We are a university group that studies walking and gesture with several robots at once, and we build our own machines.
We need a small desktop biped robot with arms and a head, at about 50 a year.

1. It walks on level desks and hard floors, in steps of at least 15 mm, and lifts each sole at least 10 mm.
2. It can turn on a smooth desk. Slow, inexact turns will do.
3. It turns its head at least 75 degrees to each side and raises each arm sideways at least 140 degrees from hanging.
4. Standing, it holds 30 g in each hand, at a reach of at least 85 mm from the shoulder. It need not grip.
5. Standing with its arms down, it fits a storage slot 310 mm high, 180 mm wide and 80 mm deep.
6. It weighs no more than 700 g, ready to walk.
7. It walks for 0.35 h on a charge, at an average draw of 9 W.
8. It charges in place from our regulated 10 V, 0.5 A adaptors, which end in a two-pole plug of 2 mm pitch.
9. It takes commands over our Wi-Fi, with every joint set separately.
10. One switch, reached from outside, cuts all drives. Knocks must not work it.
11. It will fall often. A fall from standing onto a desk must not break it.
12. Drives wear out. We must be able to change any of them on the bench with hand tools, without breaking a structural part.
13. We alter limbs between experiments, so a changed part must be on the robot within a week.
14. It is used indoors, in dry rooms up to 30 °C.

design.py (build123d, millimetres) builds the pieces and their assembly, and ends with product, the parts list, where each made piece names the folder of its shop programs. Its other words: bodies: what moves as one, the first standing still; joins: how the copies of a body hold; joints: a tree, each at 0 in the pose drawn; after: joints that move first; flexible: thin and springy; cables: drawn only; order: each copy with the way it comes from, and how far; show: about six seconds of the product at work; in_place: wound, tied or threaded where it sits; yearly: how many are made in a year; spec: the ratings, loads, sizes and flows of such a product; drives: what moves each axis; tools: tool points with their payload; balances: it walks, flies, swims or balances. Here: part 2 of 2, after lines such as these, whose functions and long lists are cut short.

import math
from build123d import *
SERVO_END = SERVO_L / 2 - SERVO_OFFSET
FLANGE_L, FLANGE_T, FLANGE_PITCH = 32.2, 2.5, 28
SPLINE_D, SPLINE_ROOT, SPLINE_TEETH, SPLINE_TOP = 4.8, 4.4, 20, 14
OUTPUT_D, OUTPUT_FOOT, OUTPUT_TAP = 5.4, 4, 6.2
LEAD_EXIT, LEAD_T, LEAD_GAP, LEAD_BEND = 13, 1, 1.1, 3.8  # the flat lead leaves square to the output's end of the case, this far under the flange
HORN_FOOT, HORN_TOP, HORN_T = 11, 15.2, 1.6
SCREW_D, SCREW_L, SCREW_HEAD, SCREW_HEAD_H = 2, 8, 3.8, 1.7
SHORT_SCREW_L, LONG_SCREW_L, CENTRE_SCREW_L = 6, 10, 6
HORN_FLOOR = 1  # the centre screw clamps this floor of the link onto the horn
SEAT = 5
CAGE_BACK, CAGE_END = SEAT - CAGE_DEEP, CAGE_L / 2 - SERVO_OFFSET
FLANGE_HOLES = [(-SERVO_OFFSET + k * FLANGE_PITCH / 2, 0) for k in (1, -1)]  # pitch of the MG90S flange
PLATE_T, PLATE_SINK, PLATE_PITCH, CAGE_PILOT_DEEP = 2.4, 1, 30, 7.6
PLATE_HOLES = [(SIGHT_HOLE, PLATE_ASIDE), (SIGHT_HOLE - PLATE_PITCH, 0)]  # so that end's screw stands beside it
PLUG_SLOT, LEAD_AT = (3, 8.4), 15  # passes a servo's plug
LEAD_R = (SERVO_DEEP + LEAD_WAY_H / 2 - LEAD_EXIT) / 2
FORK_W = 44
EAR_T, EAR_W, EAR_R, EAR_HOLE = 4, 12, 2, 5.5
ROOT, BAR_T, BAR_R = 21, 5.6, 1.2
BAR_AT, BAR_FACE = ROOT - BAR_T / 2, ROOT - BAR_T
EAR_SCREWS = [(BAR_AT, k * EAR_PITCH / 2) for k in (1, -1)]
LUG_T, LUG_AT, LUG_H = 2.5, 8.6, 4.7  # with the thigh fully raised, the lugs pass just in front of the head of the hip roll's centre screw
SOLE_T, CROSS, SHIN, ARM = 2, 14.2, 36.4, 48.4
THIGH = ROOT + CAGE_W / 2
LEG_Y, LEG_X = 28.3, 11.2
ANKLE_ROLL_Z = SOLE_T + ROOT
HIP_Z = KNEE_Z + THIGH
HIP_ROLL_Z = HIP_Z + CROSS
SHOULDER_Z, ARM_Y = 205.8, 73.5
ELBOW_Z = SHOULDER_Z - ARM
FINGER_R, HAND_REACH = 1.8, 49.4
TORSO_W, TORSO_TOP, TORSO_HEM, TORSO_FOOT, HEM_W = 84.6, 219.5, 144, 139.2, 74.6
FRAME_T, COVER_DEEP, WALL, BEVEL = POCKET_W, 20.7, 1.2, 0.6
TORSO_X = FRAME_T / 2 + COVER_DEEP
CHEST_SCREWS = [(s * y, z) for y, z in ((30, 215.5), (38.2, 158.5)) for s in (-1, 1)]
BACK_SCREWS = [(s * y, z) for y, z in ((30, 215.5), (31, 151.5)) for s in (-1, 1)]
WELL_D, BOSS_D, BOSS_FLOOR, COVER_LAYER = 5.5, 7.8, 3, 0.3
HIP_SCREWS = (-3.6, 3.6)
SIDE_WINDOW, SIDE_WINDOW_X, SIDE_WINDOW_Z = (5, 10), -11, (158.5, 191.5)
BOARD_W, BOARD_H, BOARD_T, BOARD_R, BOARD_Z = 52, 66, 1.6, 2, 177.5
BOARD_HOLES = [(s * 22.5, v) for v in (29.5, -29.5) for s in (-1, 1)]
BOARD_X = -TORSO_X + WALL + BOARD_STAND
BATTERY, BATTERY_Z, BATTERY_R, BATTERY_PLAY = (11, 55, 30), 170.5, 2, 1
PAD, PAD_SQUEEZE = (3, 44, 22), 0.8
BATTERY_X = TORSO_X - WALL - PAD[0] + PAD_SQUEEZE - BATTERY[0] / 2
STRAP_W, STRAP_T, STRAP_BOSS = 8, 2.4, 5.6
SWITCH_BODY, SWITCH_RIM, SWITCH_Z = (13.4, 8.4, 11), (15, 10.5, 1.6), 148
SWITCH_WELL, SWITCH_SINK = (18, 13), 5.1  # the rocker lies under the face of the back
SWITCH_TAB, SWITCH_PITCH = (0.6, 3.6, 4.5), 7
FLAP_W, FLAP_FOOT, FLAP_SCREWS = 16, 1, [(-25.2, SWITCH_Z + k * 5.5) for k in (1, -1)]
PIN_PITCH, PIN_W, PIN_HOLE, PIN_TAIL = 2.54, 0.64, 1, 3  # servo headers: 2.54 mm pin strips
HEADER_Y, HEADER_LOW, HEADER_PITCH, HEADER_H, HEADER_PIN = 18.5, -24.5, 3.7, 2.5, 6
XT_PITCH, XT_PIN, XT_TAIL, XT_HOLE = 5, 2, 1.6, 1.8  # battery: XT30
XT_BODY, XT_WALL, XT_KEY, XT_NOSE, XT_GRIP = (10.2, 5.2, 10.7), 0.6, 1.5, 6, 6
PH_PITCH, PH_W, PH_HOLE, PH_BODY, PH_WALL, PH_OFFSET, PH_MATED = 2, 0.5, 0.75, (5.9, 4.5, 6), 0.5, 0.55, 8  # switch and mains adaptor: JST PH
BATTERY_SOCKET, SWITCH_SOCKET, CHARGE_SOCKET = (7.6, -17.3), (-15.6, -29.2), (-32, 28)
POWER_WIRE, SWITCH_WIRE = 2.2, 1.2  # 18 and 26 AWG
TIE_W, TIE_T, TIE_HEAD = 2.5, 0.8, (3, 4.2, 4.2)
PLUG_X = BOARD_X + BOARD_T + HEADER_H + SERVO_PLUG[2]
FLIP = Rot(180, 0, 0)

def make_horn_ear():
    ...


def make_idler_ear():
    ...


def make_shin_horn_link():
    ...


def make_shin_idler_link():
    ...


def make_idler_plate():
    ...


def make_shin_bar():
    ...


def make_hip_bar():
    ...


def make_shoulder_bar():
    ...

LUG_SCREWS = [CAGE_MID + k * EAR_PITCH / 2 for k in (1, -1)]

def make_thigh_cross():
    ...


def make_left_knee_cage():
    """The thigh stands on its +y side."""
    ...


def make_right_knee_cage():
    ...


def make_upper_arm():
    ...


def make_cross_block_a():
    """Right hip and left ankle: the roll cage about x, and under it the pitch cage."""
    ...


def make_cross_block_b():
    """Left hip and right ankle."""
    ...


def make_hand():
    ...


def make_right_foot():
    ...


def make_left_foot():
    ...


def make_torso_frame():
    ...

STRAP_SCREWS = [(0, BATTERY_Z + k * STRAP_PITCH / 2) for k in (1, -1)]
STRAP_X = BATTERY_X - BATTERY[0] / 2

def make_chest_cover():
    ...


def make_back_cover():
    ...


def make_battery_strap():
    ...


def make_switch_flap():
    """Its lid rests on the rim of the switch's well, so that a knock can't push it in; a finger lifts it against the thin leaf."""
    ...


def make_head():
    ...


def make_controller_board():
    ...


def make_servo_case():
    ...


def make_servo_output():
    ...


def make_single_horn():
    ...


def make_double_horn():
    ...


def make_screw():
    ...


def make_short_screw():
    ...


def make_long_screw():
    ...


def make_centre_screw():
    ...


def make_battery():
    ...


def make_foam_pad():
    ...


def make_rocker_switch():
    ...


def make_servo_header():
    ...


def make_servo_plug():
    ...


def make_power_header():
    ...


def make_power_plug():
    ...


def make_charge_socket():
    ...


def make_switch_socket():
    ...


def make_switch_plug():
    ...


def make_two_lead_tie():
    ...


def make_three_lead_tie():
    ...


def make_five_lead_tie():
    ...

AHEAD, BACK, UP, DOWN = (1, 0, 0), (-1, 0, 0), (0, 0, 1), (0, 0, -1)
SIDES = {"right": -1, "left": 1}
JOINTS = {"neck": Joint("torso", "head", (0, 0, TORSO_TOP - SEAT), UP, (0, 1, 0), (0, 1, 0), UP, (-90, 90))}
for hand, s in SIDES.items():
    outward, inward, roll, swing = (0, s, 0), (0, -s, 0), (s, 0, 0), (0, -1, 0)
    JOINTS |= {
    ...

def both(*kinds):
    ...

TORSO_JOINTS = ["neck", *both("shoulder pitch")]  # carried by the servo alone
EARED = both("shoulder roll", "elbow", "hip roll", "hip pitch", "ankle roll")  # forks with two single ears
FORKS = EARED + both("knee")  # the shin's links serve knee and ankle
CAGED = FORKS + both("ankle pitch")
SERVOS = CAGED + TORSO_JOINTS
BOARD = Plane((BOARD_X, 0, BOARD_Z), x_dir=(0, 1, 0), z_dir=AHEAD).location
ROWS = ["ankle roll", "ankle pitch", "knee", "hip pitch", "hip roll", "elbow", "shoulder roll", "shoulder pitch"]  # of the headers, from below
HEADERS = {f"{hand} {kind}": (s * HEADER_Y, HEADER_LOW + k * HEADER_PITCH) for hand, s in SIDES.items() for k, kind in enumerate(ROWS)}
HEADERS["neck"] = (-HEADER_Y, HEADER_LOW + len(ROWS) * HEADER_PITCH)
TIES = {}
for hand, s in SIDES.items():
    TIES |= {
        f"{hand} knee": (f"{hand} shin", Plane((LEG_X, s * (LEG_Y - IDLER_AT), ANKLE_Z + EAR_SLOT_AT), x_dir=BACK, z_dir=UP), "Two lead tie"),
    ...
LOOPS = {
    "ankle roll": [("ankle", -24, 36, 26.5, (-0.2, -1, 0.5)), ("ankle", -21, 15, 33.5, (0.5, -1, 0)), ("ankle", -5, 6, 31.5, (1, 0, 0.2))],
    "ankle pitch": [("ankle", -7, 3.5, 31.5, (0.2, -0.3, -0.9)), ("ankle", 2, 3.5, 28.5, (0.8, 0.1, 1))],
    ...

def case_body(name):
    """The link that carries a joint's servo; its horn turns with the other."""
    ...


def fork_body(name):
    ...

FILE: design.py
def lead_way(name):
    """The way of one servo's flat lead, from the end of its case to its plug: link, point, direction and, where it is held flat, the direction of its width."""
    hand, _, kind = name.partition(" ")
    s, joint, row = SIDES.get(hand, -1), JOINTS[name], ROWS.index(kind) if kind else len(ROWS)
    lane, across = row % 5 * LEAD_GAP, (0, 1, 0)

    def at(link, x, y, z, way, wide=None):
        return link if link == "torso" else f"{hand} {link}", Vector(x, s * y, z), Vector(way[0], s * way[1], way[2]), wide and Vector(wide[0], s * wide[1], wide[2])

    def tied(key):
        link, plane, _ = TIES[f"{hand} {key}"]
        return [(link, plane.from_local_coords((EAR_W / 2 + LEAD_GAP / 2 + lane, 0, k * TIE_W / 2)), plane.z_dir, plane.y_dir) for k in (-1, 1)]

    case, under, bend = Plane(joint.case), SEAT - LEAD_EXIT - 2 * LEAD_R, PLUG_SLOT[0] / 2 - LEAD_AT + LEAD_T
    turns = [(SERVO_END, under + 2 * LEAD_R, case.x_dir), (SERVO_END + LEAD_R, under + LEAD_R, -case.z_dir), (SERVO_END, under, -case.x_dir),
             (bend, under, -case.x_dir), (bend - LEAD_R, under - LEAD_R, -case.z_dir)]
    way = [(case_body(name), case.from_local_coords((x, 0, z)), heading, case.y_dir) for x, z, heading in turns]
    plug_z = BOARD_Z + HEADERS[name][1]
    way += [at(*loop) for loop in LOOPS[kind or name]]
    if row < 2:  # up the back of the leg, with a loop at knee and hip
        way += [*tied("knee"), at("thigh", -8 - lane, 8, 69.5, UP, across)]
    if row < 3:
        way += [*tied("hip pitch"), at("hip", -12, 4.5 + lane, 95.5 + lane, (-1, 0.1, -0.3)), at("hip", -29, 19 - lane, 102.5, (0, 0.2, 1))]
    if row < 5:
        x = PLUG_X + LEAD_BEND + lane
        way += [*tied("hip roll"), at("torso", -12, HEADER_Y, 135.5 - 0.4 * lane, (1, 0, 0.2), across), at("torso", x, HEADER_Y, TORSO_FOOT + 2, UP, across), at("torso", x, HEADER_Y, plug_z - LEAD_BEND - lane, UP, across)]
    elif row < 7:  # round the shoulder, and in at the side window
        x, z = SIDE_WINDOW_X - LEAD_GAP / 2 + lane, SIDE_WINDOW_Z[1]
        way += [*tied("shoulder roll"), at("shoulder", -24, 53 + lane, 186.5, (-0.2, 0, -1)), at("torso", -15, 57, 172.5 + lane, (1, 0.2, 0)), at("torso", x + 2, 55, 184.5, (0, -0.3, 1))]
        way += [at("torso", x, TORSO_W / 2 + 1, z, (0, -1, 0), UP), at("torso", x, 16, z, (0, -1, 0), UP), at("torso", -3, 8 + 2 * lane, z - 1, (1, 0, -0.2)), at("torso", 4, 12 + 2 * lane, plug_z + 7, (0, 0.5, -1))]
    return way + [at("torso", PLUG_X, HEADER_Y, plug_z, BACK, across)]


def servo_lead(name):
    """Its three cores side by side: pulse, 5 V and ground."""
    cores, wide = {"#e8871e": [], "#c0281e": [], "#5a3520": []}, None
    for link, point, way, held in reversed(lead_way(name)):
        way, pitch = way.normalized(), PIN_PITCH if wide is None else LEAD_T
        wide = wide if held is None else held if wide is None or held.dot(wide) >= 0 else -held
        wide = (wide - way * wide.dot(way)).normalized()
        for k, core in enumerate(cores.values(), -1):
            core.insert(0, [link, [round(v, 2) for v in point + wide * k * pitch], [round(v, 2) for v in way]])
    return [{"d": LEAD_T, "finish": f"{colour} rubber", "through": core} for colour, core in cores.items()]


def power_leads():
    """Red and black from the pack to its plug, with a loop that lets the chest lie open, and two thin reds from the switch to its plug."""
    top, leads = BOARD_X + BOARD_T, []
    mouth, tab_x = top + XT_BODY[2] + XT_GRIP, SWITCH_SINK + SWITCH_BODY[2] + SWITCH_TAB[2] - TORSO_X
    for k, colour in ((-1, "red"), (1, "black")):
        x, y, z = BATTERY_X - 3 + k * POWER_WIRE * 0.6, BATTERY_SOCKET[0] + k * XT_PITCH / 2, BOARD_Z + BATTERY_SOCKET[1]
        loop = [([x, 36.5, 187.5], UP), ([x - 1, 24, 200.5], [0, -1, 0]), ([x - 4, -14, 202.5], [-0.2, -1, 0]), ([9.7 + k * 1.2, -27, 190.5], DOWN), ([7.5, -14, 178 + k * 1.5], [-0.2, 1, 0]), ([mouth + 7, y, z + 7], DOWN)]
        leads.append((POWER_WIRE, colour, [([x, BATTERY[1] / 2, 178.5], [0, 1, 0]), *loop, ([mouth, y, z], BACK)]))
        y, z = SWITCH_SOCKET[0] - k * PH_PITCH / 2, BOARD_Z + SWITCH_SOCKET[1]
        tab_y = k * SWITCH_PITCH / 2
        leads.append((SWITCH_WIRE, "red", [([tab_x, tab_y, SWITCH_Z], AHEAD), ([tab_x + (tab_y - y) / 2, (tab_y + y) / 2, SWITCH_Z], [0, -1, 0]), ([tab_x, y, z], BACK), ([top + PH_MATED, y, z], BACK)]))
    return [{"d": d, "finish": f"{colour} rubber", "through": [["torso", [round(v, 2) for v in point], list(way)] for point, way in points]} for d, colour, points in leads]


if __name__ == "__main__":
    screw, short_screw, long_screw, centre_screw = make_screw(), make_short_screw(), make_long_screw(), make_centre_screw()
    case, output, single_horn, double_horn = make_servo_case(), make_servo_output(), make_single_horn(), make_double_horn()
    horn_ear, idler_ear, idler_plate = make_horn_ear(), make_idler_ear(), make_idler_plate()
    shin_horn_link, shin_idler_link, shin_bar = make_shin_horn_link(), make_shin_idler_link(), make_shin_bar()
    hip_bar, shoulder_bar, thigh_cross = make_hip_bar(), make_shoulder_bar(), make_thigh_cross()
    upper_arm, scoop, block_a, block_b = make_upper_arm(), make_hand(), make_cross_block_a(), make_cross_block_b()
    servo_header, servo_plug = make_servo_header(), make_servo_plug()
    two_lead_tie, three_lead_tie, five_lead_tie = make_two_lead_tie(), make_three_lead_tie(), make_five_lead_tie()
    seated, from_front, from_back = Pos(0, 0, SEAT), Rot(0, 90, 0), Rot(0, -90, 0)
    assembly = Compound(children=[
        Location() * make_torso_frame(),  # Torso frame-1
        Location() * make_chest_cover(),  # Chest cover-1
        Location() * make_back_cover(),  # Back cover-1
        Pos(0, 0, TORSO_TOP) * make_head(),  # Head-1
        *[JOINTS[n].fork * shoulder_bar for n in both("shoulder roll")],  # Shoulder bar
        *[JOINTS[n].case * upper_arm for n in both("shoulder roll")],  # Upper arm
        *[JOINTS[n].fork * turn * scoop for n, turn in zip(both("elbow"), (FLIP, Location()))],  # Hand
        *[JOINTS[n].fork * hip_bar for n in both("hip roll")],  # Hip bar
        *[place * block_a for place in (Pos(0, -LEG_Y, HIP_ROLL_Z), Pos(0, LEG_Y, ANKLE_ROLL_Z) * FLIP)],  # Cross block A
        *[place * block_b for place in (Pos(0, LEG_Y, HIP_ROLL_Z), Pos(0, -LEG_Y, ANKLE_ROLL_Z) * FLIP)],  # Cross block B
        *[JOINTS[n].fork * thigh_cross for n in both("hip pitch")],  # Thigh cross
        JOINTS["right knee"].case * make_right_knee_cage(),  # Right knee cage-1
        JOINTS["left knee"].case * make_left_knee_cage(),  # Left knee cage-1
        *[JOINTS[n].fork * shin_bar for n in both("knee")],  # Shin bar
        *[JOINTS[n].fork * shin_horn_link for n in both("knee")],  # Shin horn link
        *[JOINTS[n].fork * shin_idler_link for n in both("knee")],  # Shin idler link
        Pos(0, -LEG_Y, 0) * make_right_foot(),  # Right foot-1
        Pos(0, LEG_Y, 0) * make_left_foot(),  # Left foot-1
        *[JOINTS[n].fork * horn_ear for n in EARED],  # Horn ear
        *[JOINTS[n].fork * idler_ear for n in EARED],  # Idler ear
        *[JOINTS[n].case * idler_plate for n in CAGED],  # Idler plate
        *[JOINTS[n].case * seated * case for n in SERVOS],  # Servo case
        *[JOINTS[n].fork * seated * output for n in SERVOS],  # Servo output
        *[JOINTS[n].fork * seated * single_horn for n in CAGED],  # Single horn
        *[JOINTS[n].fork * seated * double_horn for n in TORSO_JOINTS],  # Double horn
        *[JOINTS[n].fork * Pos(0, 0, SEAT + HORN_TOP + HORN_FLOOR) * centre_screw for n in SERVOS],  # Centre screw
        *[JOINTS[n].case * Pos(x, y, SEAT + FLANGE_T) * screw for n in SERVOS for x, y in FLANGE_HOLES],  # Flange screw
        *[JOINTS[n].case * Pos(x, y, CAGE_BACK - PLATE_T + PLATE_SINK) * FLIP * screw for n in CAGED for x, y in PLATE_HOLES],  # Plate screw
        *[JOINTS[n].fork * Pos(x, y, FORK_W / 2) * long_screw for n in FORKS for x, y in EAR_SCREWS],  # Horn ear screw
        *[JOINTS[n].fork * Pos(x, y, -FORK_W / 2) * FLIP * long_screw for n in FORKS for x, y in EAR_SCREWS],  # Idler ear screw
        *[Pos(LEG_X + k * (LUG_AT + LUG_T), s * (LEG_Y + z), HIP_Z - BAR_AT) * Rot(0, 90 * k, 0) * screw for s in SIDES.values() for k in (1, -1) for z in LUG_SCREWS],  # Lug screw
        *[Pos(x, s * LEG_Y, HIP_ROLL_Z + ROOT - BOSS_FLOOR) * FLIP * long_screw for s in SIDES.values() for x in HIP_SCREWS],  # Hip screw
        *[Pos(FRAME_T / 2 + BOSS_FLOOR, y, z) * from_front * screw for y, z in CHEST_SCREWS],  # Chest screw
        *[Pos(-FRAME_T / 2 - BOSS_FLOOR, y, z) * from_back * screw for y, z in BACK_SCREWS],  # Back screw
        BOARD * make_controller_board(),  # Controller board-1
        *[BOARD * Pos(*hole, BOARD_T) * short_screw for hole in BOARD_HOLES],  # Board screw
        *[BOARD * Pos(*HEADERS[n], BOARD_T) * servo_header for n in SERVOS],  # Servo header
        *[BOARD * Pos(*HEADERS[n], BOARD_T + HEADER_H) * servo_plug for n in SERVOS],  # Servo plug
        BOARD * Pos(*BATTERY_SOCKET, BOARD_T) * make_power_header(),  # Power header-1
        BOARD * Pos(*BATTERY_SOCKET, BOARD_T + XT_BODY[2]) * make_power_plug(),  # Power plug-1
        BOARD * Pos(*SWITCH_SOCKET, BOARD_T) * make_switch_socket(),  # Switch socket-1
        BOARD * Pos(*SWITCH_SOCKET, BOARD_T) * make_switch_plug(),  # Switch plug-1
        BOARD * Pos(*CHARGE_SOCKET) * FLIP * make_charge_socket(),  # Charge socket-1
        Plane((SWITCH_SINK - TORSO_X, 0, SWITCH_Z), x_dir=(0, 1, 0), z_dir=BACK).location * make_rocker_switch(),  # Rocker switch-1
        Plane((-TORSO_X, 0, SWITCH_Z), x_dir=(0, 1, 0), z_dir=BACK).location * make_switch_flap(),  # Switch flap-1
        *[Pos(-TORSO_X - FLAP_FOOT, y, z) * from_back * short_screw for y, z in FLAP_SCREWS],  # Flap screw
        Pos(BATTERY_X, 0, BATTERY_Z) * make_battery(),  # Battery-1
        Pos(TORSO_X - WALL - PAD[0] / 2, 0, BATTERY_Z) * make_foam_pad(),  # Foam pad-1
        Plane((STRAP_X, 0, BATTERY_Z), x_dir=UP, z_dir=BACK).location * make_battery_strap(),  # Battery strap-1
        *[Pos(STRAP_X - STRAP_T, y, z) * from_back * screw for y, z in STRAP_SCREWS],  # Strap screw
        *[plane.location * two_lead_tie for _, plane, tie in TIES.values() if tie == "Two lead tie"],  # Two lead tie
        *[plane.location * three_lead_tie for _, plane, tie in TIES.values() if tie == "Three lead tie"],  # Three lead tie
        *[plane.location * five_lead_tie for _, plane, tie in TIES.values() if tie == "Five lead tie"],  # Five lead tie
    ])


def copies(piece, keys, key, each=1):
    """The copies of a piece that belong to one of the joints or sides that it is listed for."""
    first = list(keys).index(key) * each
    return [f"{piece}-{first + k + 1}" for k in range(each)]


def every(piece, count):
    return [f"{piece}-{k + 1}" for k in range(count)]


def servo(name):
    return copies("Servo case", SERVOS, name) + copies("Servo output", SERVOS, name)


def horn_of(name):
    return copies("Single horn", CAGED, name) if name in CAGED else copies("Double horn", TORSO_JOINTS, name)


def cheek(side, name):
    """The ear of a fork, on its horn or its idler side."""
    return copies(f"{side} ear", EARED, name) if name in EARED else copies(f"Shin {side.lower()} link", SIDES, name.split()[0])


def driven(name):
    """The piece that a joint's horn is pressed into."""
    return cheek("Horn", name) if name in CAGED else ["Head-1"] if name == "neck" else copies("Shoulder bar", SIDES, name.split()[0])


def tie_of(name):
    tie = TIES[name][2]
    return copies(tie, [key for key in TIES if TIES[key][2] == tie], name)


def put(items, way=None, travel=30):
    return {"put": items} if way is None else {"put": items, "from": list(way), "travel": travel}


def group(name, steps):
    return {"group": name, "steps": steps}


def fit_servo(name):
    """The horn goes on with the servo at its centre pulse, and points to the middle of the joint's range, not to the standing pose."""
    out = JOINTS[name].out
    steps = [put(servo(name), out if name in CAGED else AHEAD), put(copies("Flange screw", SERVOS, name, 2), out), put(horn_of(name), out)]
    if name in CAGED:
        steps += [put(copies("Idler plate", CAGED, name), -out), put(copies("Plate screw", CAGED, name, 2), -out)]
    return steps


def fit_cheek(side, name):
    way = JOINTS[name].out * (1 if side == "Horn" else -1)
    return [put(cheek(side, name), way, 12), put(copies(f"{side} ear screw", FORKS, name, 2), way, 12)]


def clamp(name):
    return put(copies("Centre screw", SERVOS, name), JOINTS[name].out, 50)


def build_leg(hand):
    """Each fork is first a bar with its horn cheek. That is pressed onto the horn and clamped, so nothing hangs loose as the idler cheek closes it."""
    hip_roll, hip, knee, ankle, ankle_roll = (f"{hand} {kind}" for kind in ("hip roll", "hip pitch", "knee", "ankle pitch", "ankle roll"))
    out, lugs = JOINTS[hip].out, copies("Lug screw", SIDES, hand, 4)
    return [
        group(f"{hand} hip block", [put([LINKS[f"{hand} hip"][0]]), *fit_servo(hip_roll), *fit_servo(hip)]),
        group(f"{hand} ankle block", [put([LINKS[f"{hand} ankle"][0]]), *fit_servo(ankle_roll), *fit_servo(ankle)]),
        group(f"{hand} shin fork", [put(copies("Shin bar", SIDES, hand)), *fit_cheek("Horn", knee)]),
        group(f"{hand} foot fork", [put([LINKS[f"{hand} foot"][0]]), *fit_cheek("Horn", ankle_roll)]),
        group(f"{hand} leg", [
            put([f"{hand.title()} knee cage-1"]), *fit_servo(knee), put(copies("Thigh cross", SIDES, hand), UP), put(lugs[:2], AHEAD), put(lugs[2:], BACK),
            *fit_cheek("Horn", hip), put([f"@{hand} hip block"], -out, 60), clamp(hip), *fit_cheek("Idler", hip),
            put([f"@{hand} shin fork"], out, 50), clamp(knee), put([f"@{hand} ankle block"], -out, 60), clamp(ankle), *fit_cheek("Idler", knee),
            put([f"@{hand} foot fork"], AHEAD, 70), clamp(ankle_roll), *fit_cheek("Idler", ankle_roll)]),
        *fit_cheek("Horn", hip_roll), put([f"@{hand} leg"], BACK, 80), clamp(hip_roll), *fit_cheek("Idler", hip_roll)]


def build_arm(hand):
    pitch, roll, elbow = (f"{hand} {kind}" for kind in ("shoulder pitch", "shoulder roll", "elbow"))
    return [
        put(driven(pitch), JOINTS[pitch].out), clamp(pitch), *fit_cheek("Horn", roll),
        group(f"{hand} hand fork", [put(copies("Hand", SIDES, hand)), *fit_cheek("Horn", elbow)]),
        group(f"{hand} arm", [put(copies("Upper arm", SIDES, hand)), *fit_servo(roll), *fit_servo(elbow), put([f"@{hand} hand fork"], AHEAD, 50), clamp(elbow), *fit_cheek("Idler", elbow)]),
        put([f"@{hand} arm"], BACK, 50), clamp(roll), *fit_cheek("Idler", roll)]


# Walk. The torso tilts over the standing foot, and that side's arm is held out, before the other foot lifts: this leaves 0.08 N m of weight on the standing hip's roll.
# The bow brings the weight under the bent knee, which then bears under 0.09 N m.
STEP, STEP_LIFT, STAND_AT, STAND_SHIFT = 20, 12, 4, 0.2  # the standing ankle is this far ahead of its hip, less this share of the other foot's lead
LEAN, TILT, BOW = 10, 18, 14


def pose(seconds, neck=0, over=0, bow=0, crouch=0, right=(0, 0), left=(0, 0), right_arm=(0, 0, 0), left_arm=(0, 0, 0)):
    """One stored pose, with both soles level. A foot is (ahead, lifted), an arm (pitch, roll, elbow); over is the side that legs and torso slope to."""
    move, rise = {"neck": neck}, over * LEG_Y * math.sin(math.radians(TILT)) / math.cos(math.radians(LEAN))
    height = min(math.sqrt((THIGH + SHIN) ** 2 - ahead**2) + s * rise for s, (ahead, _) in zip(SIDES.values(), (right, left))) - crouch
    for (hand, s), (ahead, lifted), arm in zip(SIDES.items(), (right, left), (right_arm, left_arm)):
        down = height - lifted - s * rise
        bend = math.acos(min(1, (ahead**2 + down**2 - THIGH**2 - SHIN**2) / (2 * THIGH * SHIN)))
        hip, knee = math.degrees(math.atan2(ahead, down) + math.atan2(SHIN * math.sin(bend), THIGH + SHIN * math.cos(bend))), math.degrees(bend)
        angles = (s * over * LEAN, knee - hip, knee, hip + bow, s * over * (TILT - LEAN), *arm[::-1])
        move |= {f"{hand} {kind}": round(angle, 1) for kind, angle in zip(ROWS, angles)}
    return {"move": move, "seconds": seconds}


def step_on(hand, start, end, seconds):
    """The weight goes onto one foot; then the other, which leads it by start, is lifted and set down at end."""
    other, poses = next(side for side in SIDES if side != hand), []
    for time, lead, lifted in ((seconds, start, 0), (0.5, (start + end) / 2, STEP_LIFT), (0.5, end, 0)):
        stand = STAND_AT - STAND_SHIFT * lead
        limbs = {hand: (stand, 0), other: (stand + lead, lifted), f"{hand}_arm": (20, 85, 0), f"{other}_arm": (60, 0, -60)}
        poses.append(pose(time, neck=-20 * SIDES[hand], over=SIDES[hand], bow=BOW, crouch=1, **limbs))
    return poses


READY = {"crouch": 5, "right_arm": (30, 30, 0), "left_arm": (30, 30, 0)}

LINKS = {"torso": ["Torso frame-1"], "head": ["Head-1"]}
for hand, (hip, ankle) in zip(SIDES, (("A-1", "B-2"), ("B-1", "A-2"))):
    LINKS |= {
        f"{hand} shoulder": copies("Shoulder bar", SIDES, hand),
        f"{hand} upper arm": copies("Upper arm", SIDES, hand),
        f"{hand} hand": copies("Hand", SIDES, hand),
        f"{hand} hip": [f"Cross block {hip}"],
        f"{hand} thigh": copies("Thigh cross", SIDES, hand) + [f"{hand.title()} knee cage-1"] + copies("Lug screw", SIDES, hand, 4),
        f"{hand} shin": copies("Shin bar", SIDES, hand),
        f"{hand} ankle": [f"Cross block {ankle}"],
        f"{hand} foot": [f"{hand.title()} foot-1"],
    }
for name in SERVOS:
    LINKS[case_body(name)] += copies("Servo case", SERVOS, name) + copies("Flange screw", SERVOS, name, 2)
    LINKS[fork_body(name)] += copies("Servo output", SERVOS, name) + horn_of(name) + copies("Centre screw", SERVOS, name)
for name in CAGED:
    LINKS[case_body(name)] += copies("Idler plate", CAGED, name) + copies("Plate screw", CAGED, name, 2)
for name in FORKS:
    for side in ("Horn", "Idler"):
        LINKS[fork_body(name)] += cheek(side, name) + copies(f"{side} ear screw", FORKS, name, 2)
for name, (link, _, _) in TIES.items():
    LINKS[link] += tie_of(name)

# A limb swings inward only once it is raised clear of the body.
FIRST = {}
for hand in SIDES:
    FIRST |= {f"{hand} elbow": {f"{hand} shoulder roll": 90}, f"{hand} shoulder roll": {f"{hand} shoulder pitch": 90}, f"{hand} hip roll": {f"{hand} hip pitch": 90}}

PRINTED = ["Torso frame", "Chest cover", "Back cover", "Head", "Shoulder bar", "Upper arm", "Hand", "Hip bar", "Cross block A", "Cross block B", "Thigh cross",
           "Right knee cage", "Left knee cage", "Shin bar", "Shin horn link", "Shin idler link", "Right foot", "Left foot", "Horn ear", "Idler ear", "Idler plate", "Battery strap", "Switch flap"]
SOCKETS = [*every("Servo header", len(SERVOS)), "Switch socket-1", "Power header-1"]
PLUGS = [*every("Servo plug", len(SERVOS)), "Switch plug-1", "Power plug-1"]
MICRO_SERVO = "micro servo MG90S, 5 V, 0.18 N m and 0.7 A at stall, metal gears 320:1, with potentiometer and three-wire lead"

product = {
    "name": "Small 3D-printed biped robot",
    "yearly": 50,
    "pieces": {
        **{name: {"folder": name.lower().replace(" ", "_"), "material": "PETG", "finish": "#1470cc plastic"} for name in PRINTED},
        "Controller board": {"folder": "controller_board", "material": "FR4", "finish": "green plastic"},
        "Servo case": {"bought": MICRO_SERVO, "finish": "#26262b plastic", "material": "PC", "grams": 11.9},
        "Servo output": {"bought": MICRO_SERVO, "finish": "brass", "material": "brass C360", "grams": 1.2,
                         "threads": [{"male": False, "d": SCREW_D, "pitch": 0.4, "from": [0, 0, SPLINE_TOP], "to": [0, 0, SPLINE_TOP - OUTPUT_TAP]}]},
        # The horns come with the servos, and are clipped to the length of their pockets
        "Single horn": {"bought": "single-arm servo horn, 20-tooth spline", "finish": "black plastic", "material": "PA6", "grams": 0.2},
        "Double horn": {"bought": "double-arm servo horn, 20-tooth spline", "finish": "black plastic", "material": "PA6", "grams": 0.3},
        "Centre screw": {"bought": f"ISO7045 M{SCREW_D}x{CENTRE_SCREW_L}"},  # bought with a nylon locking patch, as they turn with the outputs
        **{f"{use} screw": {"bought": f"TAPPING {SCREW_D}x{SCREW_L}"} for use in ("Flange", "Plate", "Lug", "Chest", "Back", "Strap")},
        **{f"{use} screw": {"bought": f"TAPPING {SCREW_D}x{LONG_SCREW_L}"} for use in ("Horn ear", "Idler ear", "Hip")},
        **{f"{use} screw": {"bought": f"TAPPING {SCREW_D}x{SHORT_SCREW_L}"} for use in ("Board", "Flap")},
        "Servo header": {"bought": "pin header 1 x 3, 2.54 mm, 3 A", "finish": "black plastic", "material": "brass C260", "grams": 0.2},
        "Servo plug": {"bought": "servo plug 1 x 3, 2.54 mm, 3 A", "finish": "black plastic", "material": "PA6", "grams": 0.3},
        "Power header": {"bought": "pin header XT30UPB-M, keyed, 15 A", "finish": "yellow plastic", "material": "brass C260", "grams": 0.9},
        "Power plug": {"bought": "plug XT30U-F, keyed, 15 A", "finish": "yellow plastic", "material": "PA6", "grams": 0.9},
        **{f"{use} socket": {"bought": "pin header JST B2B-PH, 2 A", "finish": "white plastic", "material": "brass C260", "grams": 0.2} for use in ("Switch", "Charge")},
        "Switch plug": {"bought": "plug JST PHR-2, 2 A", "finish": "white plastic", "material": "PA6", "grams": 0.1},
        "Rocker switch": {"bought": "snap-in rocker switch KCD11, 6 A", "finish": "black plastic", "material": "PA6", "grams": 2},
        "Battery": {"bought": "lithium polymer battery 2S 7.4 V 0.6 Ah 25 C, 55 x 30 x 11, with 15 A balancing protection board and thermistor", "finish": "silver plastic", "grams": 36},
        "Foam pad": {"bought": "self-adhesive foam pad 44 x 22 x 3", "finish": "black rubber", "material": "foam", "grams": 0.3},
        **{tie: {"bought": "cable tie 2.5 x 100", "finish": "black plastic", "material": "PA6", "grams": 0.1, "flexible": True} for _, _, tie in TIES.values()},
    },
    "bodies": LINKS,
    "joins": [
        *[[header, "Controller board-1", "solder"] for header in [*SOCKETS, "Charge socket-1"]],
        # The plugs hold by their sprung contacts and pull off by hand
        *[[plug, header, "press"] for plug, header in zip(PLUGS, SOCKETS)],
        *[[*horn_of(name), *driven(name), "press"] for name in SERVOS],  # between the crush ribs
        *[[*tie_of(name), *cheek("Idler", name), "tie"] for name in TIES],  # closed loops through the ears' slots
        ["Rocker switch-1", "Back cover-1", "snap"],
        ["Foam pad-1", "Chest cover-1", "glue"],  # by its own adhesive
    ],
    "joints": [{"name": name, "type": "hinge", "on": j.on, "moves": j.moves, "at": list(j.at), "axis": list(j.axis), "range": list(j.travel), **({"after": FIRST[name]} if name in FIRST else {})}
               for name, j in JOINTS.items()],
    # Peak is the servo's stall torque, and speed is without load. It has no continuous rating: rated is an estimate, 55% of stall.
    "drives": [{"joint": name, "by": servo(name), "rated": 0.1, "peak": 0.18, "speed": 500, "brake": False} for name in JOINTS],
    "tools": [{"on": copies("Hand", SIDES, hand)[0], "at": [0, s * (ARM_Y - 1), ELBOW_Z - HAND_REACH + 1], "payload_kg": 0.03} for hand, s in SIDES.items()],
    "balances": True,
    # Rails
    #   7.4 V, 10 A with all servos stalled: the two-cell pack (15 A), by the XT30 J1 (15 A), the 12 A fuse F1 and the main FET Q2.
    #     The rocker, on J2, carries only Q2's gate current. It is the stop: it cuts all drives.
    #   5 V right, 8 A: step-down converter U1; feeds the right side's eight servos and the neck (0.7 A each at stall, 6.3 A) by the middle pin of their headers.
    #   5 V left, 8 A: step-down converter U6; feeds the left side's eight servos (5.6 A).
    #   3.3 V, 0.3 A: regulator U2, from the 7.4 V, so that no servo can pull it down; feeds the Wi-Fi module U3 and the pulse driver U4.
    #   Charging, 8.4 V and 0.3 A: charger U5, from a regulated 10 V adaptor on J20 in the back, behind the blocking diode D2; it feeds the pack by its own 0.5 A fuse F2.
    # Drives: each servo has its own bridge and potentiometer, and one flat three-wire lead to its header.
    #   Right ankle roll, ankle pitch, knee, hip pitch, hip roll, elbow, shoulder roll, shoulder pitch: U4 channels 0 to 7, J3 to J10.
    #   Left, in the same order: U4 channels 8 to 15, J11 to J18. Neck: GPIO12 of U3, J19.
    # Sensor: a divider gives the pack's voltage to U3's ADC, so that its program (not part of this design) can stop all pulses under 6.4 V. The pack's own board is the last cut-off.
    # There are no brakes or fans.
    # The servos' leads are cut, or for the ankles extended, to length, and their plugs crimped on.
    "cables": [core for name in SERVOS for core in servo_lead(name)] + power_leads(),
    "order": [
        put(["Torso frame-1"]),
        *[step for name in TORSO_JOINTS for step in fit_servo(name)],
        put(every("Hip bar", 2), DOWN), put(every("Hip screw", 4), DOWN),
        *[step for hand in SIDES for step in build_leg(hand)],
        *[step for hand in SIDES for step in build_arm(hand)],
        group("board", [put(["Controller board-1"]), put(SOCKETS, AHEAD), put(["Charge socket-1"], BACK)]),
        group("back", [put(["Back cover-1"]), put(["@board"], AHEAD), put(every("Board screw", 4), AHEAD), put(["Rocker switch-1"], BACK), put(["Switch flap-1"], BACK), put(every("Flap screw", 2), BACK), put(["Switch plug-1"], AHEAD)]),
        put(["@back"], BACK), put(every("Back screw", 4), BACK),  # the arms' leads are drawn in through its side windows as it goes on
        # The servos' plugs go on from the front, through the frame's window, each on its numbered header with the brown core outward; the ties then take up the slack.
        put(every("Servo plug", len(SERVOS)), AHEAD),
        {"put": [copy for name in TIES for copy in tie_of(name)], "in_place": "tied"},
        put(PLUGS[-1:], AHEAD),  # on the pack's lead, with the chest lying open
        group("chest", [put(["Chest cover-1"]), put(["Foam pad-1"], BACK), put(["Battery-1"], BACK), put(["Battery strap-1"], BACK), put(every("Strap screw", 2), BACK)]),
        put(["@chest"], AHEAD), put(every("Chest screw", 4), AHEAD),
        put(driven("neck"), UP), clamp("neck"),
    ],
    "show": [
        pose(0.4, **READY), *step_on("left", 0, STEP, 0.7), *step_on("right", -STEP, 0, 1.1), pose(0.7, **READY),
        *[pose(seconds, neck=-60, right_arm=(0, 125, elbow), left_arm=(0, 35, -70)) for seconds, elbow in ((0.6, 60), (0.3, -15), (0.3, 60))],
        pose(0.6),
    ],
    "spec": {"grams": 480, "volts": 7.4, "watts": 9, "run_hours": 0.35},
}
